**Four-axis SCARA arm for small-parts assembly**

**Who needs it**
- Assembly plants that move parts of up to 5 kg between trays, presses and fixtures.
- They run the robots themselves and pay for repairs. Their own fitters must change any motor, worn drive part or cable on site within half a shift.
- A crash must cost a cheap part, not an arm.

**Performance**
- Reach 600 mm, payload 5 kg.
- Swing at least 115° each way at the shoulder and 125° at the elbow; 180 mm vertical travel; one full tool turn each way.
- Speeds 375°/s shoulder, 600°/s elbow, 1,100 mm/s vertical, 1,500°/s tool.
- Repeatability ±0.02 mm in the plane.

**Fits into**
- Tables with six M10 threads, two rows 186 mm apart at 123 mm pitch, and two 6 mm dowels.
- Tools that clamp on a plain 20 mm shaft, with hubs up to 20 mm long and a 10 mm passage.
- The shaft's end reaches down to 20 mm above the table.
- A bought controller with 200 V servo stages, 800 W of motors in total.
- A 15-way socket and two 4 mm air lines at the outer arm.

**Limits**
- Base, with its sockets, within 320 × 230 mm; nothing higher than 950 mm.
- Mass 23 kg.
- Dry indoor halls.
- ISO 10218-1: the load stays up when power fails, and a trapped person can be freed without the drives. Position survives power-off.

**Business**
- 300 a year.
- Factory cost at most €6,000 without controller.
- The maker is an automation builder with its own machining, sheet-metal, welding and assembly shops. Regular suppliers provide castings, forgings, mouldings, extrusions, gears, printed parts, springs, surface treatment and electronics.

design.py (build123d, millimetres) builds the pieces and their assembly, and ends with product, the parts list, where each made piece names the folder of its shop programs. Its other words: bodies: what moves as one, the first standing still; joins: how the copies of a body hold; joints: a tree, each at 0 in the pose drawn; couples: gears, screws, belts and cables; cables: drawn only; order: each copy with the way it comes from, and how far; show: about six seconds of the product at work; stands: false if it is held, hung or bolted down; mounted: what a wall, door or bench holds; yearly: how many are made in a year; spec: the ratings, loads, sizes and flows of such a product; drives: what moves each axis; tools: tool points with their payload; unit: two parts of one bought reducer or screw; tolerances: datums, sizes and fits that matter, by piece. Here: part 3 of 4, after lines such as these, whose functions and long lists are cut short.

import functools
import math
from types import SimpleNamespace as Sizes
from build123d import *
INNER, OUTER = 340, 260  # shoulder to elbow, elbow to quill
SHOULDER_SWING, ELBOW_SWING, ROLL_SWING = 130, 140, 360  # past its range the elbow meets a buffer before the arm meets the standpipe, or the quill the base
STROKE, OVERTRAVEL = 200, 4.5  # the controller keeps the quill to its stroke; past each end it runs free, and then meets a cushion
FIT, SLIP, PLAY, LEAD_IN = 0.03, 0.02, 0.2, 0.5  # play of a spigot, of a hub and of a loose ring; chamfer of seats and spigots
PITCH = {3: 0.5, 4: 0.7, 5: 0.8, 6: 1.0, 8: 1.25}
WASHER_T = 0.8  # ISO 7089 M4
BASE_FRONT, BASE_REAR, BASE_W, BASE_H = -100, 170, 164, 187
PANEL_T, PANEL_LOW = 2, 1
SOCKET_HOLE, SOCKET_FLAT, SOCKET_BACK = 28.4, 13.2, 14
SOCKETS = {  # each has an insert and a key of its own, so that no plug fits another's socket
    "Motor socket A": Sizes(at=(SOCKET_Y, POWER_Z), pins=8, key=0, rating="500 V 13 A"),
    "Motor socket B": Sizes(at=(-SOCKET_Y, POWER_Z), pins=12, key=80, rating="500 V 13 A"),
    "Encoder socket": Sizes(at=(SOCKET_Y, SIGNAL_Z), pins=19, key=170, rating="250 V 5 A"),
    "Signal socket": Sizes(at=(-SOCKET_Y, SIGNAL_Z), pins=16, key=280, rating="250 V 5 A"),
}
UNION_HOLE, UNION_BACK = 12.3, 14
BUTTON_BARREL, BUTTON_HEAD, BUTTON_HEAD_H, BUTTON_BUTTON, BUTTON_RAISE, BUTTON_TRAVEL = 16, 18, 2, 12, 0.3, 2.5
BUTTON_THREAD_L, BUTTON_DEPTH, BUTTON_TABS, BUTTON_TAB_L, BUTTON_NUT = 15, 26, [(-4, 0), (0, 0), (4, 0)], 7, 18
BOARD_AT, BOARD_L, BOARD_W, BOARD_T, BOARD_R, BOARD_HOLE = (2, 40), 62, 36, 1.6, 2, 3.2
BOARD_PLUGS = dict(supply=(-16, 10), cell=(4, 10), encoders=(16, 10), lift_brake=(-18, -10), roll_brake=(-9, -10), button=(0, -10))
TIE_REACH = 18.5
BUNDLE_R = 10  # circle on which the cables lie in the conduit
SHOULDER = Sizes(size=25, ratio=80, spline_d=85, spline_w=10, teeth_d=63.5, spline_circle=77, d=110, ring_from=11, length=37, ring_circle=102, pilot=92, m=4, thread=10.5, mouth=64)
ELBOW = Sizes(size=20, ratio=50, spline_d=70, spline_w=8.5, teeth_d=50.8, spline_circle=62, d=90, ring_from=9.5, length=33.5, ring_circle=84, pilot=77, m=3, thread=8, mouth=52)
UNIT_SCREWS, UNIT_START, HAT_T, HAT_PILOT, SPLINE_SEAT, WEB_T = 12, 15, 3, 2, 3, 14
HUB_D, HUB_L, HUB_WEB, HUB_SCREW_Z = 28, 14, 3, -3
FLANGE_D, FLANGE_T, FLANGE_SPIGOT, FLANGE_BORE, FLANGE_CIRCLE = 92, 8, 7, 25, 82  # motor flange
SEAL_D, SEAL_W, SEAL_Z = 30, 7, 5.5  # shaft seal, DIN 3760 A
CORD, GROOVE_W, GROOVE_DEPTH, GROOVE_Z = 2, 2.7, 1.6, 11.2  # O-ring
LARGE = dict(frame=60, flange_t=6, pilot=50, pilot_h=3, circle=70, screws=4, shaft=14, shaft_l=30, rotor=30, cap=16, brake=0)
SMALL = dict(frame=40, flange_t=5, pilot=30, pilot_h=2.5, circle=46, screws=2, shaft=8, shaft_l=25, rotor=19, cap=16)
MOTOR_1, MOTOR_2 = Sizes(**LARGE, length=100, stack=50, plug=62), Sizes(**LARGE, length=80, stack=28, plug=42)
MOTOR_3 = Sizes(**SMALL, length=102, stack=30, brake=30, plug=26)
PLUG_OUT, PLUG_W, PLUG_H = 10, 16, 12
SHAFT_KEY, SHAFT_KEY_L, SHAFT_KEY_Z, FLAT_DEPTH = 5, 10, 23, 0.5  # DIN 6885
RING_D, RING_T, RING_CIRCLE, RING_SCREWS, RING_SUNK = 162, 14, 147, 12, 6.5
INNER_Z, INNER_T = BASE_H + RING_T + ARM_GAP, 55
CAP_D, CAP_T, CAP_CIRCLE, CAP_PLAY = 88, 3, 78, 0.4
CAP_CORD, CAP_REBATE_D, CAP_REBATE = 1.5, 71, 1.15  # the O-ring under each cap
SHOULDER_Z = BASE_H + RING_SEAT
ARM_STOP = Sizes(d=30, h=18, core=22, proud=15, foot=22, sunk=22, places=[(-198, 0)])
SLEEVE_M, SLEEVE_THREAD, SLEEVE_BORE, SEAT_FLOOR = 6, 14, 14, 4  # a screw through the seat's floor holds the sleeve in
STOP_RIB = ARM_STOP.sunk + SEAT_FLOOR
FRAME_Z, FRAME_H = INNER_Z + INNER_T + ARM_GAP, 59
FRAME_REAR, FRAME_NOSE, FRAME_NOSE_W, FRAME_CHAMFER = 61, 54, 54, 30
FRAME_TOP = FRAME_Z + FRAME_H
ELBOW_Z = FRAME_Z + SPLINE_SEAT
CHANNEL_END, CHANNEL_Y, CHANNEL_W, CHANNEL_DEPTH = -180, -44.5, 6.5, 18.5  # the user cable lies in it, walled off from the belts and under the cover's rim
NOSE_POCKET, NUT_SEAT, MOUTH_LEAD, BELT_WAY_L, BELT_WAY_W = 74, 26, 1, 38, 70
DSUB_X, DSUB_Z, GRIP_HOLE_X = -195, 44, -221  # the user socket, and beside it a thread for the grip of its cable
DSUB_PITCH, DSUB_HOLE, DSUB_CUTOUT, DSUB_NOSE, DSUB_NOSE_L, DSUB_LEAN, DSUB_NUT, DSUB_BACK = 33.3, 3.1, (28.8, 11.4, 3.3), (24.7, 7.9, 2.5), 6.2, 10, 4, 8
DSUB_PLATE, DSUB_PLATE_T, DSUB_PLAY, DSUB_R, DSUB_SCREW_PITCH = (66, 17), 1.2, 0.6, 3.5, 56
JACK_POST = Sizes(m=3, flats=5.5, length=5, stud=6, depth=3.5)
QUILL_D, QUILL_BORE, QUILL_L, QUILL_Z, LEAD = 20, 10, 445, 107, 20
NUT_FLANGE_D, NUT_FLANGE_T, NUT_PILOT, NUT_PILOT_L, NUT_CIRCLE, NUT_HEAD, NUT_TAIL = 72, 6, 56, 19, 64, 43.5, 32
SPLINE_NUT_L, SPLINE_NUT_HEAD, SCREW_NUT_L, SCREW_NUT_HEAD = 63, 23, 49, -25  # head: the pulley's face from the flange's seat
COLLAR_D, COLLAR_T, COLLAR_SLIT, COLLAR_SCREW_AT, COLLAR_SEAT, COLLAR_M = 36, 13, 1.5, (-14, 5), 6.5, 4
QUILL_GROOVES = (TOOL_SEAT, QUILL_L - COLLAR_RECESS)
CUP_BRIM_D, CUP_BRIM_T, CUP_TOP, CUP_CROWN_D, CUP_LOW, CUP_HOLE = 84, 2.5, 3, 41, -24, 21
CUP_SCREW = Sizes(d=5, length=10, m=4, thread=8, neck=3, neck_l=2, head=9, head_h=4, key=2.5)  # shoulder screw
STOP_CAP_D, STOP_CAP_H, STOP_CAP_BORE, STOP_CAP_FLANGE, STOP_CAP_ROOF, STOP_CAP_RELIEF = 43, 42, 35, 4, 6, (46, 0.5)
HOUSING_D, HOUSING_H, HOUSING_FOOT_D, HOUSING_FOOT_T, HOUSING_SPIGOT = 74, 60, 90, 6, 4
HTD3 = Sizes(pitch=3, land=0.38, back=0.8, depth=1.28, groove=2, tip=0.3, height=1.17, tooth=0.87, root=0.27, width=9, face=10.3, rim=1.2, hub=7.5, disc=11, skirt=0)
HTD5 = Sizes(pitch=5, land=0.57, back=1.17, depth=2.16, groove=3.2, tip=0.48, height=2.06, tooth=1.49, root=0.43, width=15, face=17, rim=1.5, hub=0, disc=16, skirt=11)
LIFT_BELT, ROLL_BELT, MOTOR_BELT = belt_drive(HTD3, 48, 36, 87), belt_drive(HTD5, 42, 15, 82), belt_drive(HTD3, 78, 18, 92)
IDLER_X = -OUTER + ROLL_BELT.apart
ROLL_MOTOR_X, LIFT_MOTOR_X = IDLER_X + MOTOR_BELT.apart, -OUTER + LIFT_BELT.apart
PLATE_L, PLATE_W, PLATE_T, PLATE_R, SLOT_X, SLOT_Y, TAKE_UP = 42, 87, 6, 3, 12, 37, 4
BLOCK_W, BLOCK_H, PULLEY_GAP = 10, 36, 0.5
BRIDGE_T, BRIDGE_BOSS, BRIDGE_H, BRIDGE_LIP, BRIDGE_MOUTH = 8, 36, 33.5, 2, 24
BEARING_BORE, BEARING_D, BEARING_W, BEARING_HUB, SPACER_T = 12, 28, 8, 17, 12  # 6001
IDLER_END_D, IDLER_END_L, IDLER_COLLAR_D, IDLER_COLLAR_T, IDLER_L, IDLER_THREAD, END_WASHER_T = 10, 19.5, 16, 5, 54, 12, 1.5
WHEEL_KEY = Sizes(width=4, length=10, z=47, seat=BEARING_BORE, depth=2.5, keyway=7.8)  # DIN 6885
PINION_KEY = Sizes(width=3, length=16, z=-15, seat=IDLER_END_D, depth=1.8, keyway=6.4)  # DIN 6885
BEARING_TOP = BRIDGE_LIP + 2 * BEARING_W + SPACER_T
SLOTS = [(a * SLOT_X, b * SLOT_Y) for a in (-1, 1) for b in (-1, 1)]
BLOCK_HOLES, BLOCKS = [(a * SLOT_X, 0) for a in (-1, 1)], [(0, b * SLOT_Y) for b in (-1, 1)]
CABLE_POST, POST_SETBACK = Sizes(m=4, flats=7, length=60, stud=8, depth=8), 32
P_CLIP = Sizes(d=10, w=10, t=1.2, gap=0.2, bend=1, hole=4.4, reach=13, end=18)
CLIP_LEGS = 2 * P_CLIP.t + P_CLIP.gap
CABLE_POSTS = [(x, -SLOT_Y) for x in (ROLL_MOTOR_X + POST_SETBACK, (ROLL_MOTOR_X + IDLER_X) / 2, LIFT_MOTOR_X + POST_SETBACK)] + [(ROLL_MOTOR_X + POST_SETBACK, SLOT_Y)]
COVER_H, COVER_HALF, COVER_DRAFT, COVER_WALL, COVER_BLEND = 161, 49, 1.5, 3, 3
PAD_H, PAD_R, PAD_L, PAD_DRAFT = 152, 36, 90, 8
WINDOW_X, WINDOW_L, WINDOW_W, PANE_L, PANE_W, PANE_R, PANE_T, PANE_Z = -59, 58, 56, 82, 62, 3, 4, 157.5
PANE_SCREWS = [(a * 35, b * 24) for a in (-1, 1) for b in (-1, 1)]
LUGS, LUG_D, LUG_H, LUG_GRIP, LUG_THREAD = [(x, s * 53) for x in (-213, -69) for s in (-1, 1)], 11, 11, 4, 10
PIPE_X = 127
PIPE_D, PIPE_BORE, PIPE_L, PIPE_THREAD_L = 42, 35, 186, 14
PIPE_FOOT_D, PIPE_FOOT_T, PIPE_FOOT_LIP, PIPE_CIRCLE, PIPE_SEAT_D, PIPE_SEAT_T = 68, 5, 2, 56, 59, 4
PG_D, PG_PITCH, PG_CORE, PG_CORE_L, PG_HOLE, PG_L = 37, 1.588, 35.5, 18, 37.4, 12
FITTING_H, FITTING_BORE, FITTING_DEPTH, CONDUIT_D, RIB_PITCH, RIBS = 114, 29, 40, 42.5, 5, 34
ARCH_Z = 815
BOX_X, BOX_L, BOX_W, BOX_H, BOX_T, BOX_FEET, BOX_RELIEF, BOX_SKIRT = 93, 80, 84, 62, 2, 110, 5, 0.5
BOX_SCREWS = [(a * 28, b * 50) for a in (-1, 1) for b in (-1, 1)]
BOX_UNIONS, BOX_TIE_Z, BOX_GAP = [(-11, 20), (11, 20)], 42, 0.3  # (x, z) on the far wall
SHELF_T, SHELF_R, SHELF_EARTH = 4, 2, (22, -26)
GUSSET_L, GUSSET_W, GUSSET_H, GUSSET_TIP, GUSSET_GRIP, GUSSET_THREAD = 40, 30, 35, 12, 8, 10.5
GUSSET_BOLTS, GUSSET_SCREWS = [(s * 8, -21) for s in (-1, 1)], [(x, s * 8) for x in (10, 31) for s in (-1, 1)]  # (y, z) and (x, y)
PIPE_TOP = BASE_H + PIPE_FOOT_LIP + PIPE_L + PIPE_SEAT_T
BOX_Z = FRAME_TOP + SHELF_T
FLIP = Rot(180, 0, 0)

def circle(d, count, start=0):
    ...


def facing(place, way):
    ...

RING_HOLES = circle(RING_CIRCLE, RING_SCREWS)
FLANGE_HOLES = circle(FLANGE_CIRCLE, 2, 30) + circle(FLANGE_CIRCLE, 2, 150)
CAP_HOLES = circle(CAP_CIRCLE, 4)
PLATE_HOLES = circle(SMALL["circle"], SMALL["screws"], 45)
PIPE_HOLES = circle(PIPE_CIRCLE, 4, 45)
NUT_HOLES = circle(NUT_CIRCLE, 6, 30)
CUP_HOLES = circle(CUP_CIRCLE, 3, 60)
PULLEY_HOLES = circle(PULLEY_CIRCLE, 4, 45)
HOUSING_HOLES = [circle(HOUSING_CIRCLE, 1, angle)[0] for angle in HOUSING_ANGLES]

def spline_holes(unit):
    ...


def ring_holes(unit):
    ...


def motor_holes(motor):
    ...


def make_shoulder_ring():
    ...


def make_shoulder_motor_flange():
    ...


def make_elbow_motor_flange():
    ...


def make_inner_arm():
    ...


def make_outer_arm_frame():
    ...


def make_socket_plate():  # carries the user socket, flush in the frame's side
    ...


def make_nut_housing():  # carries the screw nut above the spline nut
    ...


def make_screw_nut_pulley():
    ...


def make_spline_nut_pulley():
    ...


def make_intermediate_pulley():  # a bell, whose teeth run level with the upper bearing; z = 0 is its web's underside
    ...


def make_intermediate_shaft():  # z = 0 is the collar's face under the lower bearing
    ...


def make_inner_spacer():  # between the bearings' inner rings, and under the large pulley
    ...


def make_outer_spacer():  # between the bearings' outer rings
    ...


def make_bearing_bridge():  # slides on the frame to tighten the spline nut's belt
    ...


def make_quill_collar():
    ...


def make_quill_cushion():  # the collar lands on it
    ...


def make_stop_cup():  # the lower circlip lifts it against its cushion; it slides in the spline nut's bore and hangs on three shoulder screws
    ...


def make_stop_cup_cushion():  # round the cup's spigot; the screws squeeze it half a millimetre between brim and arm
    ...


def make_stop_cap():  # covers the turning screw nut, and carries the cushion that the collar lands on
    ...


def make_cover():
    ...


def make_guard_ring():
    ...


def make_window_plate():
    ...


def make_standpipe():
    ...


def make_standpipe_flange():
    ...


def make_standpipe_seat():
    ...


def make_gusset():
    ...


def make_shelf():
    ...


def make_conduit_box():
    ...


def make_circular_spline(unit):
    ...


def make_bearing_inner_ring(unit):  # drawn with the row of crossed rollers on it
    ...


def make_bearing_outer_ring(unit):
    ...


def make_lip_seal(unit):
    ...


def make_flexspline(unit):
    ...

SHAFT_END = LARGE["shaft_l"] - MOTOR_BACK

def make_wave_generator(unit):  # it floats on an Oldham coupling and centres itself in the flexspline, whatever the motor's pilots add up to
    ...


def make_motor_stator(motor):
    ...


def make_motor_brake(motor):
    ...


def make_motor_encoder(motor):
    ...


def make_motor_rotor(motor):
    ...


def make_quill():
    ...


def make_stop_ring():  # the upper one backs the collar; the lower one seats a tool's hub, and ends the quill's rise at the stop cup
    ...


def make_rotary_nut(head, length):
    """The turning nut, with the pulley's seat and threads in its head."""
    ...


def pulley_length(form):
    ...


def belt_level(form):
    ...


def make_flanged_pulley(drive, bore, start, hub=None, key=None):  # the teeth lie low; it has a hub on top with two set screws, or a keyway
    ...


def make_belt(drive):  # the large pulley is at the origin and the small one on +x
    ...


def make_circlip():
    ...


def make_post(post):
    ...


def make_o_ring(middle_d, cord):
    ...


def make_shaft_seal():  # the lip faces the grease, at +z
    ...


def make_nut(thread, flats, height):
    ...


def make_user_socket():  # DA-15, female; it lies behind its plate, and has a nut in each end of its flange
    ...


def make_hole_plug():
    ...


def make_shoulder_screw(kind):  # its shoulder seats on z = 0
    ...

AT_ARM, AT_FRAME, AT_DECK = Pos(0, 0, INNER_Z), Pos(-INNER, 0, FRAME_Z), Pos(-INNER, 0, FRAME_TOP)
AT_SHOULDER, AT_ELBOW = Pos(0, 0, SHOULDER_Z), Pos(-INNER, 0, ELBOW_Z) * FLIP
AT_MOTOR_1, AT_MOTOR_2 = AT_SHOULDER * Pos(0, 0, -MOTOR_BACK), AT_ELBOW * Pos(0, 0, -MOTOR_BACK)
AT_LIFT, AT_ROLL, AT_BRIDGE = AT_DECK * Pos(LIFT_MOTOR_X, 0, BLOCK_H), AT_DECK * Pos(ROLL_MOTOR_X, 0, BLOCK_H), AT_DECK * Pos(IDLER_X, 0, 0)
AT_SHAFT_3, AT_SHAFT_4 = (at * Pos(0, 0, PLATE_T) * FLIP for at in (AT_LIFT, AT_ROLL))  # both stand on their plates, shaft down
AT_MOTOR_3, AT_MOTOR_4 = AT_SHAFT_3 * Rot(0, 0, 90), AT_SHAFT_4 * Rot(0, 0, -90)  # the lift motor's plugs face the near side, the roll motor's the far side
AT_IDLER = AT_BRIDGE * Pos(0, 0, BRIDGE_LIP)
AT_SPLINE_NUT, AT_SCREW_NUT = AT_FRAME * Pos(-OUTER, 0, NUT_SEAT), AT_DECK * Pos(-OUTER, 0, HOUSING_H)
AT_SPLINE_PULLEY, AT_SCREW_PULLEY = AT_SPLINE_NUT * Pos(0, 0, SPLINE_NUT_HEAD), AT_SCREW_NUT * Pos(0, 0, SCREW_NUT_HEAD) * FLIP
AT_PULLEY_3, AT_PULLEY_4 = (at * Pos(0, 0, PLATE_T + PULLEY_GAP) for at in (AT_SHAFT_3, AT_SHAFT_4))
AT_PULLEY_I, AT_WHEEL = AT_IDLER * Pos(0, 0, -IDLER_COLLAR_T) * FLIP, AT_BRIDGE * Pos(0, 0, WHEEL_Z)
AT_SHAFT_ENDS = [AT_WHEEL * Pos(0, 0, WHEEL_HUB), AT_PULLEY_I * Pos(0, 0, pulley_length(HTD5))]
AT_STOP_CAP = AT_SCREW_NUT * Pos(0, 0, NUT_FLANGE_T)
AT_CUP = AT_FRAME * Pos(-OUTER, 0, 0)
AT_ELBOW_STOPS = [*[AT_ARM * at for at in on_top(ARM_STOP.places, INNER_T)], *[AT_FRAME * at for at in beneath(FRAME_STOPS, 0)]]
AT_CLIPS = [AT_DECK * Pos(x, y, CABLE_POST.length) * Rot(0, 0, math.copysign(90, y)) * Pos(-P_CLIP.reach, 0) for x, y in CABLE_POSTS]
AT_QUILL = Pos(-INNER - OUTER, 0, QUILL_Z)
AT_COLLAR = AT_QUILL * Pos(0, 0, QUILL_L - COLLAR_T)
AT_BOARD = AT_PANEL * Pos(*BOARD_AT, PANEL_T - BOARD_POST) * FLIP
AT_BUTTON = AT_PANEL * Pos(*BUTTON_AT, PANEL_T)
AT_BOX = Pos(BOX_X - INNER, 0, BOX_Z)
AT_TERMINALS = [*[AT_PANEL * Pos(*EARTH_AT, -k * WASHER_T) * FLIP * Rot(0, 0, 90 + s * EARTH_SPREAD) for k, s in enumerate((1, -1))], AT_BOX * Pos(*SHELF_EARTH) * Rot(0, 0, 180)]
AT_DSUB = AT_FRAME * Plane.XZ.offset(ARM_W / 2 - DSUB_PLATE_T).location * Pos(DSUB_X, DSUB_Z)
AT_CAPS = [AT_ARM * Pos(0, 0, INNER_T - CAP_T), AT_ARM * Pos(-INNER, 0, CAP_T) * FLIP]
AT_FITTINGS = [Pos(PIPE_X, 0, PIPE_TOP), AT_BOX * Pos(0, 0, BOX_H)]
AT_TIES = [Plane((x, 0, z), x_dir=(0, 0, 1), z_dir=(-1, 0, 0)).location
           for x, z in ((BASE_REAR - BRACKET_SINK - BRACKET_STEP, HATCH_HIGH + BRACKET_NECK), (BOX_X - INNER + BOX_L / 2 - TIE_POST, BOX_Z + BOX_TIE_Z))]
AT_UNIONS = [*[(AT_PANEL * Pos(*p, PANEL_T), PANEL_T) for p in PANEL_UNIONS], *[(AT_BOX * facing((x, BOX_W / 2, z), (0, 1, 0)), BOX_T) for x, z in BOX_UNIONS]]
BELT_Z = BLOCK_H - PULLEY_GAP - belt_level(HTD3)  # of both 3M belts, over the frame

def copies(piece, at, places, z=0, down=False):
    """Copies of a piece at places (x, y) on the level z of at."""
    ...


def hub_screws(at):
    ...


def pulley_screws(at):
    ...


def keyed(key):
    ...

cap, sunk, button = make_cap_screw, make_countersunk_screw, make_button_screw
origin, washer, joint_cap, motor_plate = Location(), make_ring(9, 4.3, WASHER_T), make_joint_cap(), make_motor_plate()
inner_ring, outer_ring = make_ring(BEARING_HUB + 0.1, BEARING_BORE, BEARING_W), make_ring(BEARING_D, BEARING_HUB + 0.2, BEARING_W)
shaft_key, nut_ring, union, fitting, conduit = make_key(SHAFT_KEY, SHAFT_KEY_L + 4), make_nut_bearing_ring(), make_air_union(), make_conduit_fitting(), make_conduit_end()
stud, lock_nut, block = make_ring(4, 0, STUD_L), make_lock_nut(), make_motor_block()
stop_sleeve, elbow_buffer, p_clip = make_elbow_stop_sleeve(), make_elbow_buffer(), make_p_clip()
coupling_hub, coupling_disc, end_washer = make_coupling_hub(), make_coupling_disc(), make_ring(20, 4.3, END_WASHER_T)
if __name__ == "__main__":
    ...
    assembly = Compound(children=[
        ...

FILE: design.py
        # Shoulder
        Pos(0, 0, BASE_H) * make_shoulder_ring(),  # Shoulder ring-1
        *copies(cap(6, 16), origin, RING_HOLES, BASE_H + RING_T - RING_SUNK),  # Shoulder ring screw
        AT_SHOULDER * make_circular_spline(SHOULDER),  # Shoulder circular spline-1
        AT_SHOULDER * make_bearing_inner_ring(SHOULDER),  # Shoulder crossed roller bearing inner ring-1
        AT_SHOULDER * make_bearing_outer_ring(SHOULDER),  # Shoulder crossed roller bearing outer ring-1
        AT_SHOULDER * make_lip_seal(SHOULDER),  # Shoulder lip seal-1
        AT_SHOULDER * make_flexspline(SHOULDER),  # Shoulder flexspline-1
        AT_SHOULDER * make_wave_generator(SHOULDER),  # Shoulder wave generator-1
        AT_SHOULDER * coupling_disc,  # Shoulder coupling disc-1
        AT_SHOULDER * coupling_hub,  # Shoulder coupling hub-1
        *copies(cap(4, 16), AT_SHOULDER, spline_holes(SHOULDER), SHOULDER.m + 0.5 - WEB_T, True),  # Shoulder spline screw
        *copies(cap(4, 35), AT_SHOULDER, ring_holes(SHOULDER), SHOULDER.ring_from, True),  # Shoulder output screw
        AT_MOTOR_1 * make_shoulder_motor_flange(),  # Shoulder motor flange-1
        AT_MOTOR_1 * Pos(0, 0, GROOVE_Z) * make_o_ring(SHOULDER.mouth - GROOVE_DEPTH, CORD),  # Shoulder O-ring-1
        AT_MOTOR_1 * make_motor_stator(MOTOR_1),  # Shoulder motor stator-1
        AT_MOTOR_1 * make_motor_encoder(MOTOR_1),  # Shoulder motor encoder-1
        AT_MOTOR_1 * make_motor_rotor(MOTOR_1),  # Shoulder motor rotor-1
        # Inner arm
        AT_ARM * make_inner_arm(),  # Inner arm-1
        *[at * joint_cap for at in AT_CAPS],  # Joint cap
        *[at * Pos(0, 0, -CAP_REBATE / 2) * make_o_ring(CAP_REBATE_D - CAP_CORD, CAP_CORD) for at in AT_CAPS],  # Joint cap O-ring
        *[screw for at in AT_CAPS for screw in copies(sunk(3, 8), at, CAP_HOLES, CAP_T)],  # Joint cap screw
        AT_ARM * Pos(-RING_CIRCLE / 2, 0, INNER_T) * make_hole_plug(),  # Hole plug-1
        # Elbow
        *[at * stop_sleeve for at in AT_ELBOW_STOPS],  # Elbow stop sleeve
        *[at * Pos(0, 0, -STOP_RIB) * FLIP * cap(SLEEVE_M, 16) for at in AT_ELBOW_STOPS],  # Elbow stop screw
        *[at * elbow_buffer for at in AT_ELBOW_STOPS],  # Elbow buffer
        AT_ELBOW * make_circular_spline(ELBOW),  # Elbow circular spline-1
        AT_ELBOW * make_bearing_inner_ring(ELBOW),  # Elbow crossed roller bearing inner ring-1
        AT_ELBOW * make_bearing_outer_ring(ELBOW),  # Elbow crossed roller bearing outer ring-1
        AT_ELBOW * make_lip_seal(ELBOW),  # Elbow lip seal-1
        AT_ELBOW * make_flexspline(ELBOW),  # Elbow flexspline-1
        AT_ELBOW * make_wave_generator(ELBOW),  # Elbow wave generator-1
        AT_ELBOW * coupling_disc,  # Elbow coupling disc-1
        AT_ELBOW * coupling_hub,  # Elbow coupling hub-1
        *copies(cap(3, 16), AT_ELBOW, spline_holes(ELBOW), ELBOW.m + 0.5 - WEB_T, True),  # Elbow spline screw
        *copies(cap(3, 30), AT_ELBOW, ring_holes(ELBOW), ELBOW.ring_from, True),  # Elbow output screw
        AT_MOTOR_2 * make_elbow_motor_flange(),  # Elbow motor flange-1
        AT_MOTOR_2 * Pos(0, 0, GROOVE_Z) * make_o_ring(ELBOW.mouth - GROOVE_DEPTH, CORD),  # Elbow O-ring-1
        AT_MOTOR_2 * make_motor_stator(MOTOR_2),  # Elbow motor stator-1
        AT_MOTOR_2 * make_motor_encoder(MOTOR_2),  # Elbow motor encoder-1
        AT_MOTOR_2 * make_motor_rotor(MOTOR_2),  # Elbow motor rotor-1
        # What shoulder and elbow share
        *[screw for at in (AT_MOTOR_1, AT_MOTOR_2) for screw in copies(cap(5, 16), at, FLANGE_HOLES, 0, True)],  # Motor flange screw
        *[screw for at in (AT_MOTOR_1, AT_MOTOR_2) for screw in copies(cap(4, 12), at, motor_holes(MOTOR_1), -MOTOR_1.flange_t, True)],  # Large motor screw
        *[at * Pos(0, 0, SEAL_Z) * make_shaft_seal() for at in (AT_MOTOR_1, AT_MOTOR_2)],  # Motor shaft seal
        *[at * Pos(MOTOR_1.shaft / 2 - 3, 0, SHAFT_KEY_Z - 2) * shaft_key for at in (AT_MOTOR_1, AT_MOTOR_2)],  # Motor key
        *[at * Pos(0, 0, SHAFT_END + HUB_WEB) * cap(5, 12) for at in (AT_SHOULDER, AT_ELBOW)],  # Wave generator end screw, thread lock
        *hub_screws(AT_SHOULDER) + hub_screws(AT_ELBOW),  # Wave generator set screw
        # Outer arm and quill
        AT_FRAME * make_outer_arm_frame(),  # Outer arm frame-1
        AT_DSUB * make_user_socket(),  # User socket-1
        AT_DSUB * make_socket_plate(),  # Socket plate-1
        *copies(make_post(JACK_POST), AT_DSUB, circle(DSUB_PITCH, 2), DSUB_PLATE_T),  # User socket jack post
        *copies(button(3, 6), AT_DSUB, circle(DSUB_SCREW_PITCH, 2), DSUB_PLATE_T),  # Socket plate screw
        AT_QUILL * make_quill(),  # Quill-1
        *[AT_QUILL * Pos(0, 0, z) * Rot(0, 0, 180) * make_stop_ring() for z in QUILL_GROOVES],  # Quill circlip
        AT_COLLAR * make_quill_collar(),  # Quill collar-1
        AT_COLLAR * facing((COLLAR_SEAT, *COLLAR_SCREW_AT), (1, 0, 0)) * cap(COLLAR_M, 12),  # Collar screw-1
        AT_SPLINE_NUT * nut_ring,  # Spline nut bearing ring-1
        AT_SPLINE_NUT * make_rotary_nut(SPLINE_NUT_HEAD, SPLINE_NUT_L),  # Ball spline nut-1
        AT_SPLINE_PULLEY * make_spline_nut_pulley(),  # Spline nut pulley-1
        AT_DECK * Pos(-OUTER, 0, 0) * make_nut_housing(),  # Nut housing-1
        *copies(cap(4, 12), AT_DECK * Pos(-OUTER, 0, 0), HOUSING_HOLES, HOUSING_FOOT_T),  # Nut housing screw
        AT_SCREW_NUT * nut_ring,  # Screw nut bearing ring-1
        AT_SCREW_NUT * make_rotary_nut(SCREW_NUT_HEAD, SCREW_NUT_L),  # Ball screw nut-1
        AT_SCREW_PULLEY * make_screw_nut_pulley(),  # Screw nut pulley-1
        AT_STOP_CAP * make_stop_cap(),  # Stop cap-1
        AT_STOP_CAP * Pos(0, 0, STOP_CAP_H) * make_quill_cushion(),  # Quill cushion-1
        AT_CUP * make_stop_cup(),  # Stop cup-1
        AT_CUP * Pos(0, 0, CUP_BRIM_T - CUP_SCREW.length) * make_stop_cup_cushion(),  # Stop cup cushion-1
        *copies(make_shoulder_screw(CUP_SCREW), AT_CUP, CUP_HOLES, 0, True),  # Stop cup screw
        *copies(cap(4, 12), AT_SPLINE_NUT, NUT_HOLES, NUT_FLANGE_T),  # Nut flange screw
        *copies(cap(4, 16), AT_STOP_CAP, NUT_HOLES, STOP_CAP_FLANGE),  # Stop cap screw
        *copies(cap(5, 12), AT_SPLINE_PULLEY, PULLEY_HOLES, HTD5.disc - HTD5.skirt),  # Spline pulley screw
        *copies(cap(5, 16), AT_SCREW_PULLEY, PULLEY_HOLES, HTD3.disc),  # Nut pulley screw
        # Lift drive
        AT_LIFT * motor_plate,  # Motor plate-1
        AT_MOTOR_3 * make_motor_stator(MOTOR_3),  # Lift motor stator-1
        AT_MOTOR_3 * make_motor_brake(MOTOR_3),  # Lift motor brake-1
        AT_MOTOR_3 * make_motor_encoder(MOTOR_3),  # Lift motor encoder-1
        AT_SHAFT_3 * make_motor_rotor(MOTOR_3),  # Lift motor rotor-1
        AT_PULLEY_3 * make_flanged_pulley(LIFT_BELT, SMALL["shaft"], -LIFT_BELT.starts[1], hub=18),  # Lift motor pulley-1
        AT_DECK * Pos(-OUTER, 0, BELT_Z) * make_belt(LIFT_BELT),  # Lift belt-1
        # Roll drive
        AT_ROLL * motor_plate,  # Motor plate-2
        AT_MOTOR_4 * make_motor_stator(MOTOR_3),  # Roll motor stator-1
        AT_MOTOR_4 * make_motor_brake(MOTOR_3),  # Roll motor brake-1
        AT_MOTOR_4 * make_motor_encoder(MOTOR_3),  # Roll motor encoder-1
        AT_SHAFT_4 * make_motor_rotor(MOTOR_3),  # Roll motor rotor-1
        AT_PULLEY_4 * make_flanged_pulley(MOTOR_BELT, SMALL["shaft"], -MOTOR_BELT.starts[1], hub=16),  # Roll motor pulley-1
        AT_BRIDGE * Pos(0, 0, BELT_Z) * make_belt(MOTOR_BELT),  # Roll motor belt-1
        AT_BRIDGE * make_bearing_bridge(),  # Bearing bridge-1
        *copies(cap(4, 16), AT_BRIDGE, SLOTS, BRIDGE_T + WASHER_T),  # Bridge screw
        *[AT_IDLER * Pos(0, 0, z) * outer_ring for z in (0, BEARING_W + SPACER_T)],  # Bearing outer ring
        *[AT_IDLER * Pos(0, 0, z) * inner_ring for z in (0, BEARING_W + SPACER_T)],  # Bearing inner ring
        AT_IDLER * Pos(0, 0, BEARING_W) * make_outer_spacer(),  # Outer spacer-1
        *[AT_BRIDGE * Pos(0, 0, z) * make_inner_spacer() for z in (BRIDGE_LIP + BEARING_W, BEARING_TOP)],  # Inner spacer
        AT_BRIDGE * Pos(0, 0, BEARING_TOP + 0.05) * make_circlip(),  # Bearing circlip-1
        AT_IDLER * make_intermediate_shaft(),  # Intermediate shaft-1
        keyed(WHEEL_KEY),  # Intermediate key-1
        AT_WHEEL * make_intermediate_pulley(),  # Intermediate pulley-1
        keyed(PINION_KEY),  # Intermediate pinion key-1
        AT_PULLEY_I * make_flanged_pulley(ROLL_BELT, IDLER_END_D, -ROLL_BELT.starts[1], key=PINION_KEY),  # Intermediate pinion pulley-1
        *[at * end_washer for at in AT_SHAFT_ENDS],  # Intermediate washer
        *[at * Pos(0, 0, END_WASHER_T) * cap(4, 12) for at in AT_SHAFT_ENDS],  # Intermediate end screw, thread lock
        AT_IDLER * Pos(-ROLL_BELT.apart, 0, -IDLER_COLLAR_T - belt_level(HTD5)) * make_belt(ROLL_BELT),  # Roll belt-1

        # What lift and roll share
        *[copy for at in (AT_LIFT, AT_ROLL) for copy in copies(block, at, BLOCKS, -BLOCK_H)],  # Motor block
        *[screw for at in (AT_LIFT, AT_ROLL) for screw in copies(cap(4, 12), at, PLATE_HOLES, PLATE_T + MOTOR_3.flange_t)],  # Small motor screw
        *[screw for at in (AT_LIFT, AT_ROLL) for screw in copies(cap(4, 50), at, SLOTS, PLATE_T + WASHER_T)],  # Motor plate screw
        *copies(washer, AT_LIFT, SLOTS, PLATE_T) + copies(washer, AT_ROLL, SLOTS, PLATE_T) + copies(washer, AT_BRIDGE, SLOTS, BRIDGE_T),  # Slot washer
        *pulley_screws(AT_PULLEY_3) + pulley_screws(AT_PULLEY_4),  # Pulley set screw
        *copies(make_post(CABLE_POST), AT_DECK, CABLE_POSTS),  # Cable post
        *[at * p_clip for at in AT_CLIPS],  # Cable clip
        *copies(washer, AT_DECK, CABLE_POSTS, CABLE_POST.length + CLIP_LEGS),  # Cable clip washer
        *copies(cap(4, 10), AT_DECK, CABLE_POSTS, CABLE_POST.length + CLIP_LEGS + WASHER_T),  # Cable clip screw
        # Cover
        AT_DECK * make_cover(),  # Cover-1
        *copies(cap(3, 10), AT_DECK, LUGS, LUG_GRIP),  # Cover screw
        AT_DECK * Pos(-OUTER, 0, PAD_H) * make_guard_ring(),  # Guard ring-1
        AT_DECK * Pos(WINDOW_X, 0, PANE_Z - PANE_T) * make_window_plate(),  # Window plate-1
        *copies(sunk(3, 8), AT_DECK * Pos(WINDOW_X, 0, 0), PANE_SCREWS, COVER_H),  # Window screw
        # Conduit
        Pos(PIPE_X, 0, BASE_H) * make_standpipe_flange(),  # Standpipe flange-1
        *copies(sunk(4, 12), Pos(PIPE_X, 0, BASE_H), PIPE_HOLES, PIPE_FOOT_T),  # Standpipe screw
        Pos(PIPE_X, 0, BASE_H + PIPE_FOOT_LIP) * make_standpipe(),  # Standpipe-1
        Pos(PIPE_X, 0, PIPE_TOP - PIPE_SEAT_T) * make_standpipe_seat(),  # Standpipe seat-1
        AT_DECK * Pos(FRAME_REAR, 0, 0) * make_gusset(),  # Gusset-1
        *[AT_DECK * facing((FRAME_REAR + GUSSET_GRIP, y, z), (1, 0, 0)) * cap(5, 16) for y, z in GUSSET_BOLTS],  # Gusset screw
        AT_BOX * Pos(0, 0, -SHELF_T) * make_shelf(),  # Shelf-1
        *copies(sunk(4, 12), AT_DECK * Pos(FRAME_REAR, 0, 0), GUSSET_SCREWS, SHELF_T),  # Shelf screw
        AT_BOX * make_conduit_box(),  # Conduit box-1
        *copies(button(4, 6), AT_BOX, BOX_SCREWS, BOX_T),  # Conduit box screw
        *[at * fitting for at in AT_FITTINGS],  # Conduit fitting
        AT_BOX * Pos(0, 0, BOX_H - BOX_T) * FLIP * make_nut(PG_D, 41, 6),  # Fitting lock nut-1
        *[at * Pos(0, 0, FITTING_H - FITTING_DEPTH) * conduit for at in AT_FITTINGS],  # Corrugated conduit
    ])


# ---------------------------------------------------------------- product
def names(piece, first, last=None):
    """Copies 1 to first, or first to last."""
    return [f"{piece}-{k}" for k in (range(first, last + 1) if last else range(1, first + 1))]


def one(*pieces):
    return [f"{piece}-1" for piece in pieces]


def made(name, material, finish, **more):
    return {name: {"folder": name.lower().replace(" ", "_"), "material": material, "finish": finish, **more}}


def bought(name, sold_as, material, finish, grams, **more):
    return {name: {"bought": sold_as, "material": material, "finish": finish, "grams": grams, **more}}


def standard(sold_as, *pieces):
    return {piece: {"bought": sold_as} for piece in pieces}


def thread(d, start, end, male=False, pitch=None):
    return {"male": male, "d": d, "pitch": pitch or PITCH[d], "from": list(start), "to": list(end)}


def cross_threads(inner, outer, z):
    return [thread(4, (inner * x, inner * y, z), (outer * x, outer * y, z)) for x, y in ((1, 0), (0, 1))]


def reducer(joint, unit, torque, grams):
    sold_as = f"strain wave reducer, hat unit {unit.size}, {unit.ratio} to 1, {torque} N m, with crossed roller bearing and Oldham coupling"
    return {
        **bought(f"{joint} circular spline", sold_as, "cast iron", "grey steel", round(0.14 * grams), threads=[thread(unit.m, (*p, 0), (*p, unit.spline_w)) for p in spline_holes(unit)]),
        **bought(f"{joint} crossed roller bearing inner ring", sold_as, "bearing steel", "bright steel", round(0.27 * grams)),
        **bought(f"{joint} crossed roller bearing outer ring", sold_as, "bearing steel", "bright steel", round(0.38 * grams)),
        **bought(f"{joint} lip seal", sold_as, "rubber NBR", "black rubber", 4),
        **bought(f"{joint} flexspline", sold_as, "alloy steel", "bright steel", round(0.1 * grams)),
        **bought(f"{joint} wave generator", sold_as, "bearing steel", "bright steel", round(0.11 * grams) - 42),
        **bought(f"{joint} coupling disc", sold_as, "steel", "bright steel", 4),
        **bought(f"{joint} coupling hub", sold_as, "steel", "bright steel", 38, threads=cross_threads(LARGE["shaft"] / 2, HUB_D / 2, HUB_SCREW_Z)),
    }


def servo(joint, motor, watts, torque, grams):
    sold_as = f"AC servo motor {watts} W 200 V, {torque} N m, 5000 rpm, {motor.frame} mm frame, with 17-bit absolute encoder" + (" and 24 V brake 0.32 N m" if motor.brake else "")
    end = [thread(5, (0, 0, motor.shaft_l), (0, 0, motor.shaft_l - 12))] if motor.frame == LARGE["frame"] else []
    return {
        **bought(f"{joint} motor stator", sold_as, "electrical steel", "black paint", round(0.7 * grams)),
        **bought(f"{joint} motor rotor", sold_as, "steel", "bright steel", round(0.23 * grams), threads=end),
        **bought(f"{joint} motor encoder", sold_as, "PBT", "dark red plastic", round(0.07 * grams)),
        **(bought(f"{joint} motor brake", sold_as, "steel", "grey steel", 200) if motor.brake else {}),
    }


def small_pulley(name, drive, bore, grams, hub=None, key=None):
    form = drive.form
    sold_as = f"timing pulley HTD {form.pitch}M, {drive.small} teeth, {form.width} mm belt, bore {bore}" + (f" H7 with keyway {key.width}" if key else "")
    return bought(name, sold_as, "aluminium 6061", "aluminium", grams, threads=cross_threads(bore / 2 - FLAT_DEPTH, hub / 2, pulley_length(form) - form.hub / 2) if hub else [])


def belt(name, drive, grams):
    form = drive.form
    return bought(name, f"timing belt HTD {form.pitch}M, {form.pitch} mm pitch, {form.width} wide, endless, {drive.teeth * form.pitch} long, {drive.teeth} teeth", "rubber", "black rubber", grams, flexible=True)


def standoff(name, post, material, finish, grams):
    return bought(name, f"male-female hexagon standoff M{post.m} x {post.length} + {post.stud}, {post.flats} across flats, {material}", material, finish, grams,
                  threads=[thread(post.m, (0, 0, -1.5 * PITCH[post.m]), (0, 0, -post.stud), True), thread(post.m, (0, 0, post.length), (0, 0, post.length - post.depth))])


def thin_nut(name, d, pitch, height, material, finish, grams):
    return bought(name, f"panel nut {'PG29' if d == PG_D else f'M{d} x {pitch}'}", material, finish, grams, threads=[thread(d, (0, 0, 0), (0, 0, height), pitch=pitch)])


def barrel(d, pitch, length):
    return [thread(d, (0, 0, 0), (0, 0, -length), True, pitch)]


def round_socket(name):
    kind = SOCKETS[name]
    return bought(name, f"circular panel socket, {kind.pins} plug-in crimp pins, key at {kind.key} degrees, {kind.rating}, jam nut", "zinc", "black paint", 45, threads=barrel(28, 1, SOCKET_BACK))


def put(what, way, travel):
    return {"put": what if isinstance(what, list) else [what], "from": list(way), "travel": travel}


def laid(what, how):
    return {"put": [what], "in_place": how}


def group(name, first, *steps):
    return {"group": name, "steps": [{"put": first}, *steps]}


ABOVE, BELOW, REAR, FRONT, NEAR, FAR = (0, 0, 1), (0, 0, -1), (1, 0, 0), (-1, 0, 0), (0, -1, 0), (0, 1, 0)
ALU, STAINLESS, SILVER = "aluminium 6061-T6", "stainless steel 304", "satin anodised aluminium"
BALL_SCREW = f"ball screw spline {QUILL_D} x {LEAD}, hollow shaft {QUILL_L} long, with rotary screw nut, 5.9 kN"
BALL_SPLINE = f"rotary ball spline nut {QUILL_D} with flanged support bearing, 11.2 kN, matched to the shaft"
PUSH_BUTTON = "panel push button 16 mm, momentary, flush, 3 A"
CLINCHED = names("Board standoff", 4) + names("Clinch stud", 2)
UNIT_FIXED, UNIT_TURNING = ("circular spline", "crossed roller bearing inner ring"), ("crossed roller bearing outer ring", "lip seal", "flexspline")
UNIT_INPUT = ("wave generator", "coupling disc", "coupling hub")


def parts(joint, *kinds):
    return one(*[f"{joint} {kind}" for kind in kinds])


def joint_drive(joint, k, up, down):
    """Motor, flange and wave generator are put together on the bench; up is where the shaft points."""
    return group(f"{joint} drive", parts(joint, "motor stator", "motor encoder", "motor rotor"),
                 put(f"{joint} motor flange-1", up, 40), put(names("Large motor screw", 4 * k - 3, 4 * k), down, 110), put(f"{joint} O-ring-1", up, 30),
                 put(f"Motor shaft seal-{k}", up, 30), {"put": [f"Motor key-{k}"], "path": [[4, 0, 0], [0, 0, 20 * up[2]]]},
                 put(parts(joint, *UNIT_INPUT), up, 25), put(f"Wave generator end screw, thread lock-{k}", up, 20),
                 put(f"Wave generator set screw-{2 * k - 1}", REAR, 40), put(f"Wave generator set screw-{2 * k}", (0, up[2], 0), 40))


def belt_motor(joint, k):
    """Motor, plate and pulley are put together on the bench."""
    return group(f"{joint} drive", parts(joint, "motor stator", "motor brake", "motor encoder", "motor rotor"), put(f"Motor plate-{k}", BELOW, 30),
                 put(names("Small motor screw", 2 * k - 1, 2 * k), ABOVE, 110), put(f"{joint} motor pulley-1", BELOW, 25),
                 put(f"Pulley set screw-{2 * k - 1}", REAR, 45), put(f"Pulley set screw-{2 * k}", NEAR, 45))


def fit(at, size, **more):
    return {"at": list(at), "size": size, **more}


def held_to(datums, *features):
    return {"general": "ISO 2768-mK", "datums": [list(datum) for datum in datums], "features": list(features)}


SPIGOT = [-0.03, 0]  # a spigot is drawn at its largest


def flange_tolerances(unit):
    spigot = (0, (unit.mouth - FIT) / 2, FLANGE_T + 1)
    return held_to([(0, FLANGE_D / 2 - 2, FLANGE_T), spigot], fit(spigot, SPIGOT), fit((0, LARGE["pilot"] / 2, 2), "H7", position=0.04),
                   fit((0, SEAL_D / 2, SEAL_Z + SEAL_W / 2), "H8", position=0.1, ra=1.6))


def stop_tolerances(stop):
    return held_to([(stop.foot / 2 - 2, 0, -stop.sunk)], fit(((stop.foot - FIT) / 2, 0, -10), SPIGOT))


def stop_seat_fits(places, z):
    return [fit((x + ARM_STOP.foot / 2, y, z), "H7") for x, y in places]


def hinge(name, on, moves, x, **more):
    return {"name": name, "type": "hinge", "on": on, "moves": moves, "at": [x, 0, more.pop("z")], "axis": [0, 0, 1], **more}


# The harness. Each point is (body, place, heading).
CONDUIT_TOP = [at.position.Z + FITTING_H - FITTING_DEPTH + RIBS * RIB_PITCH for at in AT_FITTINGS]
BOX_AXIS, SOCKET_X = BOX_X - INNER, BASE_REAR - SOCKET_BACK
PLUGS = {name: tuple((AT_BOARD * Pos(*place, BOARD_T)).position) for name, place in BOARD_PLUGS.items()}


def on(body, *points):
    return [[body, list(place), list(heading)] for place, heading in points]


def arch(u=0, v=0):
    return [*on("base", ((PIPE_X + u, v, CONDUIT_TOP[0]), ABOVE)), *on("inner arm", (((PIPE_X + BOX_AXIS) / 2, v, ARCH_Z + u), FRONT)),
            *on("outer arm", ((BOX_AXIS - u, v, CONDUIT_TOP[1]), BELOW))]


def through_conduit(d, finish, seat, start, end):
    """From its service loop past the tie and up the standpipe, over the arch and down into the conduit box, at its own seat in the bundle."""
    u, v = seat
    return cable(d, finish, on("base", *start, ((PIPE_X - 4 + u, v, 78), ABOVE), *[((PIPE_X + u, v, z), ABOVE) for z in (AT_TIES[0].position.Z - 4, BASE_H, PIPE_TOP)]) + arch(u, v)
                 + on("outer arm", ((BOX_AXIS - u, v, BOX_Z + BOX_H + 20), BELOW), ((AT_TIES[1].position.X - TIE_REACH - u, v, BOX_Z + BOX_TIE_Z - 3), BELOW), *end))


def cable(d, finish, through):
    return {"d": d, "finish": finish, "through": through}


def service_loop(start, lane, high, front, low):
    """From the connector plate forward in its own lane, down, and back over the bottom cover: slack enough to draw the plate 150 out."""
    return [(start, FRONT), ((front + 30, lane, high), FRONT), ((front, lane, (high + low) / 2), BELOW), ((front + 30, 0.6 * lane, low), (1, -lane / 55, 0))]


def past_elbow(y, z, rise):
    """Out of the box, through the cover's notch and along the elbow motor's side, where it starts to climb."""
    return [((-INNER + 54, 0.7 * y, z), (-1, y / 80, 0)), ((-INNER + 10, y, z + 22 * rise), (-1, 0, rise))]


def to_plug(side, lead):
    """Through the clips of one side to a small motor's plug. The lift motor's leads bow round the roll motor; the upper two climb in an S."""
    clips = [at.position + (0, side * lead.seat[0], P_CLIP.d / 2 + P_CLIP.t + lead.seat[1]) for at in AT_CLIPS if at.position.Y * side > 0]
    way = [((x + u * P_CLIP.w / 2, y, z), FRONT) for x, y, z in clips for u in (1, -1)]
    (start, y, low), high, r = way[-1][0], MOTOR_3_Z + lead.plug, LEAD_BEND * lead.d
    end = clips[-1].X - POST_SETBACK + PLUG_W / 2
    if side < 0:
        way.insert(2, ((ROLL_X, y - LEAD_BOW, low), FRONT))
    if high - low > 2 * r:
        turns = [(math.sin(a), math.cos(a)) for a in map(math.radians, (LEAD_TURN / 2, LEAD_TURN))]
        way += [((start - r * s, y, low + r - r * c), (-c, 0, s)) for s, c in turns] + [((end + r * s, y, high - r + r * c), (-c, 0, s)) for s, c in turns[::-1]]
    return [*way, ((end, y, high), FRONT)]


def pin(y, z):
    return SOCKET_X, y, z


SEATS = circle(2 * BUNDLE_R, 9) + circle(7, 3, 90)
LIFT_X, ROLL_X = LIFT_MOTOR_X - INNER, ROLL_MOTOR_X - INNER
MOTOR_1_Z, MOTOR_2_Z, MOTOR_3_Z = (at.position.Z for at in (AT_MOTOR_1, AT_MOTOR_2, AT_MOTOR_3))
EARTH_ENDS = [tuple((at * Pos(17, 0, 2.5)).position) for at in AT_TERMINALS]
UNION_ENDS = [tuple((at * Pos(0, 0, -UNION_BACK)).position) for at, _ in AT_UNIONS]
PLUG_X, ENCODER_PLUG = LARGE["frame"] / 2 + PLUG_OUT, SMALL["cap"] / 2 + 1
# A small motor's leads: the seat in the clips is (outward, up), and the plug lies so far over the motor's face.
POWER_LEAD = Sizes(d=5.5, seat=(0, -2.2), plug=MOTOR_3.plug)
BRAKE_LEAD = Sizes(d=4, seat=(2.8, 0.9), plug=MOTOR_3.length - MOTOR_3.cap - MOTOR_3.brake / 2)
ENCODER_LEAD = Sizes(d=5, seat=(-0.9, 2.3), plug=MOTOR_3.length - ENCODER_PLUG)
LEAD_BEND, LEAD_TURN, LEAD_BOW = 3.25, 117, 3.5
CHANNEL_LANE = (CHANNEL_Y, FRAME_Z + DSUB_Z)
POWER, SIGNAL, THIN, AIR, EARTH = "orange plastic", "dark green plastic", "grey plastic", "blue plastic", "#9acd32 plastic"

product = {
    "name": "Four-axis SCARA robot arm, 600 mm reach",
    "yearly": 300,
    "pieces": {
        **made("Base", "aluminium A356", "satin aluminium"),
        **made("Bottom cover", "aluminium 5052-H32", SILVER),
        **made("Connector plate", "aluminium 5052-H32", "satin aluminium"),  # bare, for the earth stud
        **made("Release label", "aluminium 5052-H32", "#d8c020 paint"),  # it reads: HOLD QUILL AND LOAD BEFORE YOU PRESS. BOTH WILL DROP.
        **made("Harness plate", STAINLESS, "stainless steel"),
        **made("Battery and brake board", "FR4", "green"),
        **made("Shoulder ring", ALU, "polished aluminium"),
        **made("Shoulder motor flange", ALU, SILVER),
        **made("Elbow motor flange", ALU, SILVER),
        **made("Inner arm", ALU, SILVER),
        **made("Joint cap", "aluminium 5052-H32", SILVER),
        **made("Shoulder stop post", "structural steel S355", "blackened steel"),
        **made("Elbow stop sleeve", "steel C45", "zinc steel"),
        **made("Shoulder buffer", "rubber NBR", "#d8c020 rubber"),
        **made("Elbow buffer", "rubber NBR", "#d8c020 rubber"),
        **made("Outer arm frame", ALU, SILVER),
        **made("Nut housing", ALU, SILVER),
        **made("Screw nut pulley", ALU, SILVER),
        **made("Spline nut pulley", ALU, SILVER),
        **made("Intermediate pulley", ALU, SILVER),
        **made("Intermediate shaft", "steel C45", "blackened steel"),
        **made("Inner spacer", "steel C45", "blackened steel"),
        **made("Outer spacer", "steel C45", "blackened steel"),
        **made("Bearing bridge", ALU, SILVER),
        **made("Motor plate", ALU, "aluminium"),
        **made("Quill collar", "stainless steel 303", "polished stainless steel"),
        **made("Quill cushion", "rubber NBR", "black rubber"),
        **made("Cover", "ABS", "#e4e7ea plastic"),
        **made("Guard ring", "ABS", "#f0f2f0 plastic"),
        **made("Window plate", "aluminium 5052-H32", "#3a3d4d paint"),
        **made("Standpipe", ALU, "satin aluminium", threads=[thread(PG_D, (0, 0, PIPE_L), (0, 0, PIPE_L - PIPE_THREAD_L), pitch=PG_PITCH)]),
        **made("Standpipe flange", ALU, "satin aluminium"),
        **made("Standpipe seat", ALU, "satin aluminium"),
        **made("Gusset", ALU, SILVER),
        **made("Shelf", "aluminium 5052-H32", "satin aluminium"),
        **made("Conduit box", "aluminium 5052-H32", "satin aluminium"),
        **made("Harness bracket", STAINLESS, "stainless steel"),
        **made("Socket plate", "aluminium 5052-H32", SILVER),
        **made("Motor block", ALU, "aluminium"),
        **made("Stop cap", ALU, SILVER),
        **made("Stop cup", ALU, SILVER),
        **made("Stop cup cushion", "rubber NBR", "black rubber"),
        # The reducers' bolted faces go together with flange sealant, which keeps the grease from the screw holes.
        **reducer("Shoulder", SHOULDER, 63, 1310),
        **reducer("Elbow", ELBOW, 25, 810),
        **servo("Shoulder", MOTOR_1, 400, 1.27, 1200),
        **servo("Elbow", MOTOR_2, 200, 0.64, 820),
        **servo("Lift", MOTOR_3, 100, 0.32, 420),
        **servo("Roll", MOTOR_3, 100, 0.32, 420),
        **bought("Quill", BALL_SCREW, "bearing steel", "grey steel", 780),
        **bought("Ball screw nut", BALL_SCREW, "bearing steel", "bright steel", 280, threads=[thread(5, (*p, SCREW_NUT_HEAD), (*p, SCREW_NUT_HEAD + 8)) for p in PULLEY_HOLES]),
        **bought("Screw nut bearing ring", BALL_SCREW, "bearing steel", "bright steel", 200),
        **bought("Ball spline nut", BALL_SPLINE, "bearing steel", "bright steel", 280, threads=[thread(5, (*p, SPLINE_NUT_HEAD), (*p, SPLINE_NUT_HEAD - 8)) for p in PULLEY_HOLES]),
        **bought("Spline nut bearing ring", BALL_SPLINE, "bearing steel", "bright steel", 200),
        **bought("Quill circlip", "shaft circlip DIN 471 20 x 1.2, groove 19 x 1.3", "spring steel", "grey steel", 1.3, flexible=True),
        **small_pulley("Lift motor pulley", LIFT_BELT, SMALL["shaft"], 30, hub=18),
        **small_pulley("Roll motor pulley", MOTOR_BELT, SMALL["shaft"], 9, hub=16),
        **small_pulley("Intermediate pinion pulley", ROLL_BELT, IDLER_END_D, 16, key=PINION_KEY),
        **belt("Lift belt", LIFT_BELT, 5.6),
        **belt("Roll belt", ROLL_BELT, 23),
        **belt("Roll motor belt", MOTOR_BELT, 6),
        **standoff("User socket jack post", JACK_POST, "brass", "nickel", 1.23),
        **standoff("Cable post", CABLE_POST, "steel", "zinc steel", 20),
        **bought("Cable clip", "nylon P-clip 10 mm, 10 wide, M4, black", "PA6", "black plastic", 0.85, flexible=True),
        **bought("Stop cup screw", "shoulder screw 5 x 10, M4, 12.9", "alloy steel 12.9", "blackened steel", 4, threads=[thread(CUP_SCREW.m, (0, 0, -CUP_SCREW.neck_l), (0, 0, -CUP_SCREW.thread), True)]),
        **bought("Motor shaft seal", "rotary shaft seal 14 x 30 x 7, type A, FKM", "rubber FKM", "brown rubber", 8),
        **bought("Motor key", "parallel key DIN 6885 A 5 x 5 x 14", "steel C45", "bright steel", 2.5),
        **bought("Intermediate key", "parallel key DIN 6885 A 4 x 4 x 10", "steel C45", "bright steel", 1.2),
        **bought("Intermediate pinion key", "parallel key DIN 6885 A 3 x 3 x 16", "steel C45", "bright steel", 1.1),
        **bought("Intermediate washer", "large washer 4.3 x 20 x 1.5", "steel", "zinc steel", 3.5),
        **bought("Bearing circlip", "bore circlip DIN 472 28 x 1.2, groove 29.4 x 1.3", "spring steel", "blackened spring steel", 1.777, flexible=True),
        **bought("Conduit fitting", "swivel fitting for corrugated conduit 42.5, PG29", "PA6", "#16181d plastic", 130, threads=barrel(PG_D, PG_PITCH, PG_L)),  # its top turns with the conduit
        **bought("Corrugated conduit", "corrugated polyamide conduit 42.5", "PA6", "#16181d plastic", 40),  # the two copies and the arch are one length of conduit
        **thin_nut("Fitting lock nut", PG_D, PG_PITCH, 6, "brass", "nickel", 18),
        **round_socket("Motor socket A"),
        **round_socket("Motor socket B"),
        **round_socket("Encoder socket"),
        **round_socket("Signal socket"),
        **thin_nut("Socket nut", 28, 1, 5, "brass", "nickel", 10),
        **bought("Air union", "push-in bulkhead union M12 x 1, 4 mm tube, 10 bar", "brass", "nickel", 16, threads=barrel(12, 1, UNION_BACK)),
        **thin_nut("Air union nut", 12, 1, 3, "brass", "nickel", 2),
        **bought("Brake release switch", PUSH_BUTTON, STAINLESS, "stainless steel", 13.7, threads=barrel(BUTTON_BARREL, 1, BUTTON_THREAD_L)),
        **bought("Brake release button", PUSH_BUTTON, STAINLESS, "stainless steel", 2.3),
        **bought("Button nut", PUSH_BUTTON, "nickel brass", "nickel", 2.4, threads=[thread(BUTTON_BARREL, (0, 0, -PANEL_T), (0, 0, -PANEL_T - 3), pitch=1)]),
        **bought("User socket", "D-sub socket DA-15, 5 A, plug-in crimp contacts, with M3 clinch nuts", "steel", "dark grey steel", 9,
                 threads=[thread(JACK_POST.m, (*p, 0), (*p, -DSUB_NUT)) for p in circle(DSUB_PITCH, 2)]),
        **bought("Encoder battery", "lithium cell ER14250 3.6 V 1.2 Ah, with lead and plug", "steel", "purple plastic", 10),
        **bought("Battery clip", "nylon P-clip 14 mm, 10 wide, M4", "PA6", "black plastic", 1.5, flexible=True),
        **bought("Earth terminal", "crimp ring terminal M4, 0.5-1.5 mm2", "copper", "tin", 1),
        **bought("Cable tie", "cable tie 4.8 x 200, nylon, 220 N", "PA6", "white plastic", 1, flexible=True),
        **bought("Hole plug", "hole plug 12", "LDPE", "#20242a plastic", 0.5, flexible=True),
        # The screws of reducers, motors, nuts, pulleys, collar and stops, and the cable posts, go in with medium thread lock.
        # Those that bear on the cover have a nylon patch instead, and take 0.15 N m.
        **standard("BEARING 6001", "Bearing inner ring", "Bearing outer ring"),
        **standard("ORING 60x2", "Shoulder O-ring"),
        **standard("ORING 48x2", "Elbow O-ring"),
        **standard("ORING 68x1.5", "Joint cap O-ring"),
        **standard("STANDOFF M3x8", "Board standoff"),  # standoffs and studs are the plain steel kind, for aluminium sheet
        **standard("STANDOFF M3x20", "Harness standoff"),
        **standard("STUD M4x10", "Clinch stud"),
        **standard("ISO10511 M4", "Lock nut"),
        **standard("ISO7089 M4", "Slot washer", "Cable clip washer"),
        **standard("ISO4026 M4x4", "Pulley set screw"),
        **standard("ISO4026 M4x5", "Wave generator set screw"),
        **standard("ISO4026 M4x10", "Shoulder stop screw"),
        **standard("ISO4762 M3x6", "Board screw", "Harness plate screw"),
        **standard("ISO4762 M3x10", "Cover screw"),
        **standard("ISO4762 M3x16", "Elbow spline screw"),
        **standard("ISO4762 M3x30", "Elbow output screw"),
        **standard("ISO4762 M4x10", "Cable clip screw"),
        **standard("ISO4762 M4x12", "Large motor screw", "Nut flange screw", "Nut housing screw", "Small motor screw", "Collar screw", "Intermediate end screw, thread lock"),
        **standard("ISO4762 M4x16", "Shoulder spline screw", "Bridge screw", "Stop cap screw"),
        **standard("ISO4762 M4x35", "Shoulder output screw"),
        **standard("ISO4762 M4x50", "Motor plate screw"),
        **standard("ISO4762 M5x12", "Wave generator end screw, thread lock", "Spline pulley screw"),
        **standard("ISO4762 M5x16", "Motor flange screw", "Nut pulley screw", "Gusset screw"),
        **standard("ISO4762 M6x16", "Shoulder ring screw", "Elbow stop screw"),
        **standard("ISO7380 M3x6", "Socket plate screw"),
        **standard("ISO7380 M4x6", "Conduit box screw"),
        **standard("ISO7380 M4x10", "Connector plate screw", "Harness bracket screw"),
        **standard("ISO10642 M3x8", "Bottom cover screw", "Joint cap screw", "Window screw"),
        **standard("ISO10642 M4x12", "Standpipe screw", "Shelf screw"),
    },
    "bodies": {
        "base": ["Base-1"],
        "inner arm": [*one("Inner arm", "Hole plug", "Elbow stop sleeve", "Elbow stop screw", "Elbow buffer"), *parts("Shoulder", *UNIT_TURNING), *parts("Elbow", *UNIT_TURNING),
                      *names("Shoulder output screw", 12), *names("Elbow output screw", 12), *names("Joint cap", 2), *names("Joint cap O-ring", 2), *names("Joint cap screw", 8)],
        "outer arm": [*one("Outer arm frame", "User socket", "Spline nut bearing ring", "Screw nut bearing ring", "Nut housing", "Lift belt", "Roll belt", "Roll motor belt", "Bearing bridge",
                           "Outer spacer", "Bearing circlip", "Cover", "Guard ring", "Window plate", "Gusset", "Shelf", "Conduit box", "Fitting lock nut", "Socket plate", "Stop cap", "Quill cushion", "Harness plate"),
                      *parts("Elbow", *UNIT_FIXED, "motor flange", "O-ring", "motor stator", "motor encoder"), *parts("Lift", "motor stator", "motor brake", "motor encoder"),
                      *parts("Roll", "motor stator", "motor brake", "motor encoder"), *names("Elbow spline screw", 12), *names("Motor flange screw", 5, 8), *names("Large motor screw", 5, 8),
                      *names("User socket jack post", 2), *names("Nut housing screw", 4), *names("Nut flange screw", 6), *names("Stop cap screw", 6), *names("Motor block", 4), *names("Socket plate screw", 2),
                      *names("Motor plate", 2), *names("Bridge screw", 4), *names("Bearing outer ring", 2), *names("Small motor screw", 4), *names("Motor plate screw", 8),
                      *names("Slot washer", 12), *names("Cover screw", 4), *names("Window screw", 4), *names("Gusset screw", 2), *names("Shelf screw", 4), *names("Conduit box screw", 4),
                      *names("Air union", 3, 4), *names("Air union nut", 3, 4), *names("Harness standoff", 2), *names("Harness plate screw", 2),
                      *names("Elbow stop sleeve", 2, 3), *names("Elbow stop screw", 2, 3), *names("Elbow buffer", 2, 3), *one("Stop cup", "Stop cup cushion"), *names("Stop cup screw", 3),
                      *names("Cable post", 4), *names("Cable clip", 4), *names("Cable clip washer", 4), *names("Cable clip screw", 4),
                      "Motor shaft seal-2", "Cable tie-2", "Clinch stud-3", "Earth terminal-3", "Lock nut-3", "Conduit fitting-2", "Corrugated conduit-2"],
        "release button": one("Brake release button"),
        "spline nut": [*one("Ball spline nut", "Spline nut pulley"), *names("Spline pulley screw", 4)],
        "quill": [*one("Quill", "Quill collar", "Collar screw"), *names("Quill circlip", 2)],
        "screw nut": [*one("Ball screw nut", "Screw nut pulley"), *names("Nut pulley screw", 4)],
        "shoulder rotor": [*parts("Shoulder", "motor rotor", *UNIT_INPUT), "Motor key-1", "Wave generator end screw, thread lock-1", *names("Wave generator set screw", 2)],
        "elbow rotor": [*parts("Elbow", "motor rotor", *UNIT_INPUT), "Motor key-2", "Wave generator end screw, thread lock-2", *names("Wave generator set screw", 3, 4)],
        "lift rotor": [*parts("Lift", "motor rotor", "motor pulley"), *names("Pulley set screw", 2)],
        "roll rotor": [*parts("Roll", "motor rotor", "motor pulley"), *names("Pulley set screw", 3, 4)],
        "intermediate shaft": [*parts("Intermediate", "shaft", "key", "pulley", "pinion key", "pinion pulley"), *names("Intermediate washer", 2), *names("Intermediate end screw, thread lock", 2),
                               *names("Inner spacer", 2), *names("Bearing inner ring", 2)],
    },
    "joins": [
        ["Standpipe-1", "Standpipe flange-1", "weld"],  # TIG fillet all round
        ["Guard ring-1", "Cover-1", "glue"],  # solvent cement
        ["Quill cushion-1", "Stop cap-1", "glue"],
        ["Release label-1", "Connector plate-1", "glue"],
        ["Quill collar-1", "Quill-1", "clamp"],
        ["Encoder battery-1", "Battery clip-1", "clamp"],
        ["Hole plug-1", "Inner arm-1", "press"],
        ["Clinch stud-3", "Shelf-1", "press"],
        ["Motor shaft seal-1", "Shoulder motor flange-1", "press"],
        ["Motor shaft seal-2", "Elbow motor flange-1", "press"],
        *[[f"Elbow buffer-{k}", f"Elbow stop sleeve-{k}", "press"] for k in (1, 2, 3)],
        *[[f"Shoulder buffer-{k}", f"Shoulder stop post-{k}", "press"] for k in (1, 2)],
        *[[clinched, "Connector plate-1", "press"] for clinched in CLINCHED],
        *[[clinched, "Conduit box-1", "press"] for clinched in names("Harness standoff", 2)],
        ["Cable tie-1", "Harness bracket-1", "tie"],
        ["Cable tie-2", "Harness plate-1", "tie"],
        *[[f"Corrugated conduit-{k}", f"Conduit fitting-{k}", "snap"] for k in (1, 2)],
    ],
    # The shoulder is at zero with a pin through the key's hole in the ring's front screw, the elbow with the two arms' sides flush.
    # Behind the base, the controller keeps a lowered quill and its tool out of the room that the plugs and their cables take.
    "joints": [
        hinge("shoulder", "base", "inner arm", 0, z=SHOULDER_Z + 23, range=[-SHOULDER_SWING, SHOULDER_SWING]),
        hinge("elbow", "inner arm", "outer arm", -INNER, z=ELBOW_Z - 21, range=[-ELBOW_SWING, ELBOW_SWING]),
        hinge("roll", "outer arm", "spline nut", -INNER - OUTER, z=FRAME_Z + NUT_SEAT - 8, range=[-ROLL_SWING, ROLL_SWING]),
        # The lift's range is the stroke and its overtravel: at its ends the collar meets the cushion on the stop cap, and the lower circlip the cushioned cup under the arm.
        {"name": "lift", "type": "slide", "on": "spline nut", "moves": "quill", "at": [-INNER - OUTER, 0, FRAME_Z], "axis": [0, 0, 1], "range": [-STROKE / 2 - OVERTRAVEL, STROKE / 2 + OVERTRAVEL]},
        hinge("shoulder rotor", "base", "shoulder rotor", 0, z=MOTOR_1_Z),
        hinge("elbow rotor", "outer arm", "elbow rotor", -INNER, z=MOTOR_2_Z),
        hinge("screw nut", "outer arm", "screw nut", -INNER - OUTER, z=FRAME_TOP + HOUSING_H - 8),
        hinge("lift rotor", "outer arm", "lift rotor", LIFT_X, z=MOTOR_3_Z),
        hinge("intermediate shaft", "outer arm", "intermediate shaft", IDLER_X - INNER, z=FRAME_TOP + 12),
        hinge("roll rotor", "outer arm", "roll rotor", ROLL_X, z=MOTOR_3_Z),
        {"name": "brake release", "type": "slide", "on": "base", "moves": "release button", "at": list(AT_BUTTON.position), "axis": [-1, 0, 0], "range": [0, BUTTON_TRAVEL]},
    ],
    "couples": [
        {"follows": "shoulder rotor", "drive": "shoulder", "ratio": -SHOULDER.ratio, "between": parts("Shoulder", "wave generator", "flexspline"), "unit": True},
        {"follows": "elbow rotor", "drive": "elbow", "ratio": ELBOW.ratio, "between": parts("Elbow", "wave generator", "flexspline"), "unit": True},
        # The screw nut also turns one to one with the roll, which the lift motor has to follow
        {"follows": "screw nut", "drive": "lift", "ratio": -360 / LEAD, "between": one("Ball screw nut", "Quill"), "unit": True},
        {"follows": "lift rotor", "drive": "screw nut", "between": one("Lift motor pulley", "Screw nut pulley"), "belt": "Lift belt-1"},
        {"follows": "intermediate shaft", "drive": "roll", "between": one("Intermediate pinion pulley", "Spline nut pulley"), "belt": "Roll belt-1"},
        {"follows": "roll rotor", "drive": "intermediate shaft", "between": one("Roll motor pulley", "Intermediate pulley"), "belt": "Roll motor belt-1"},
    ],
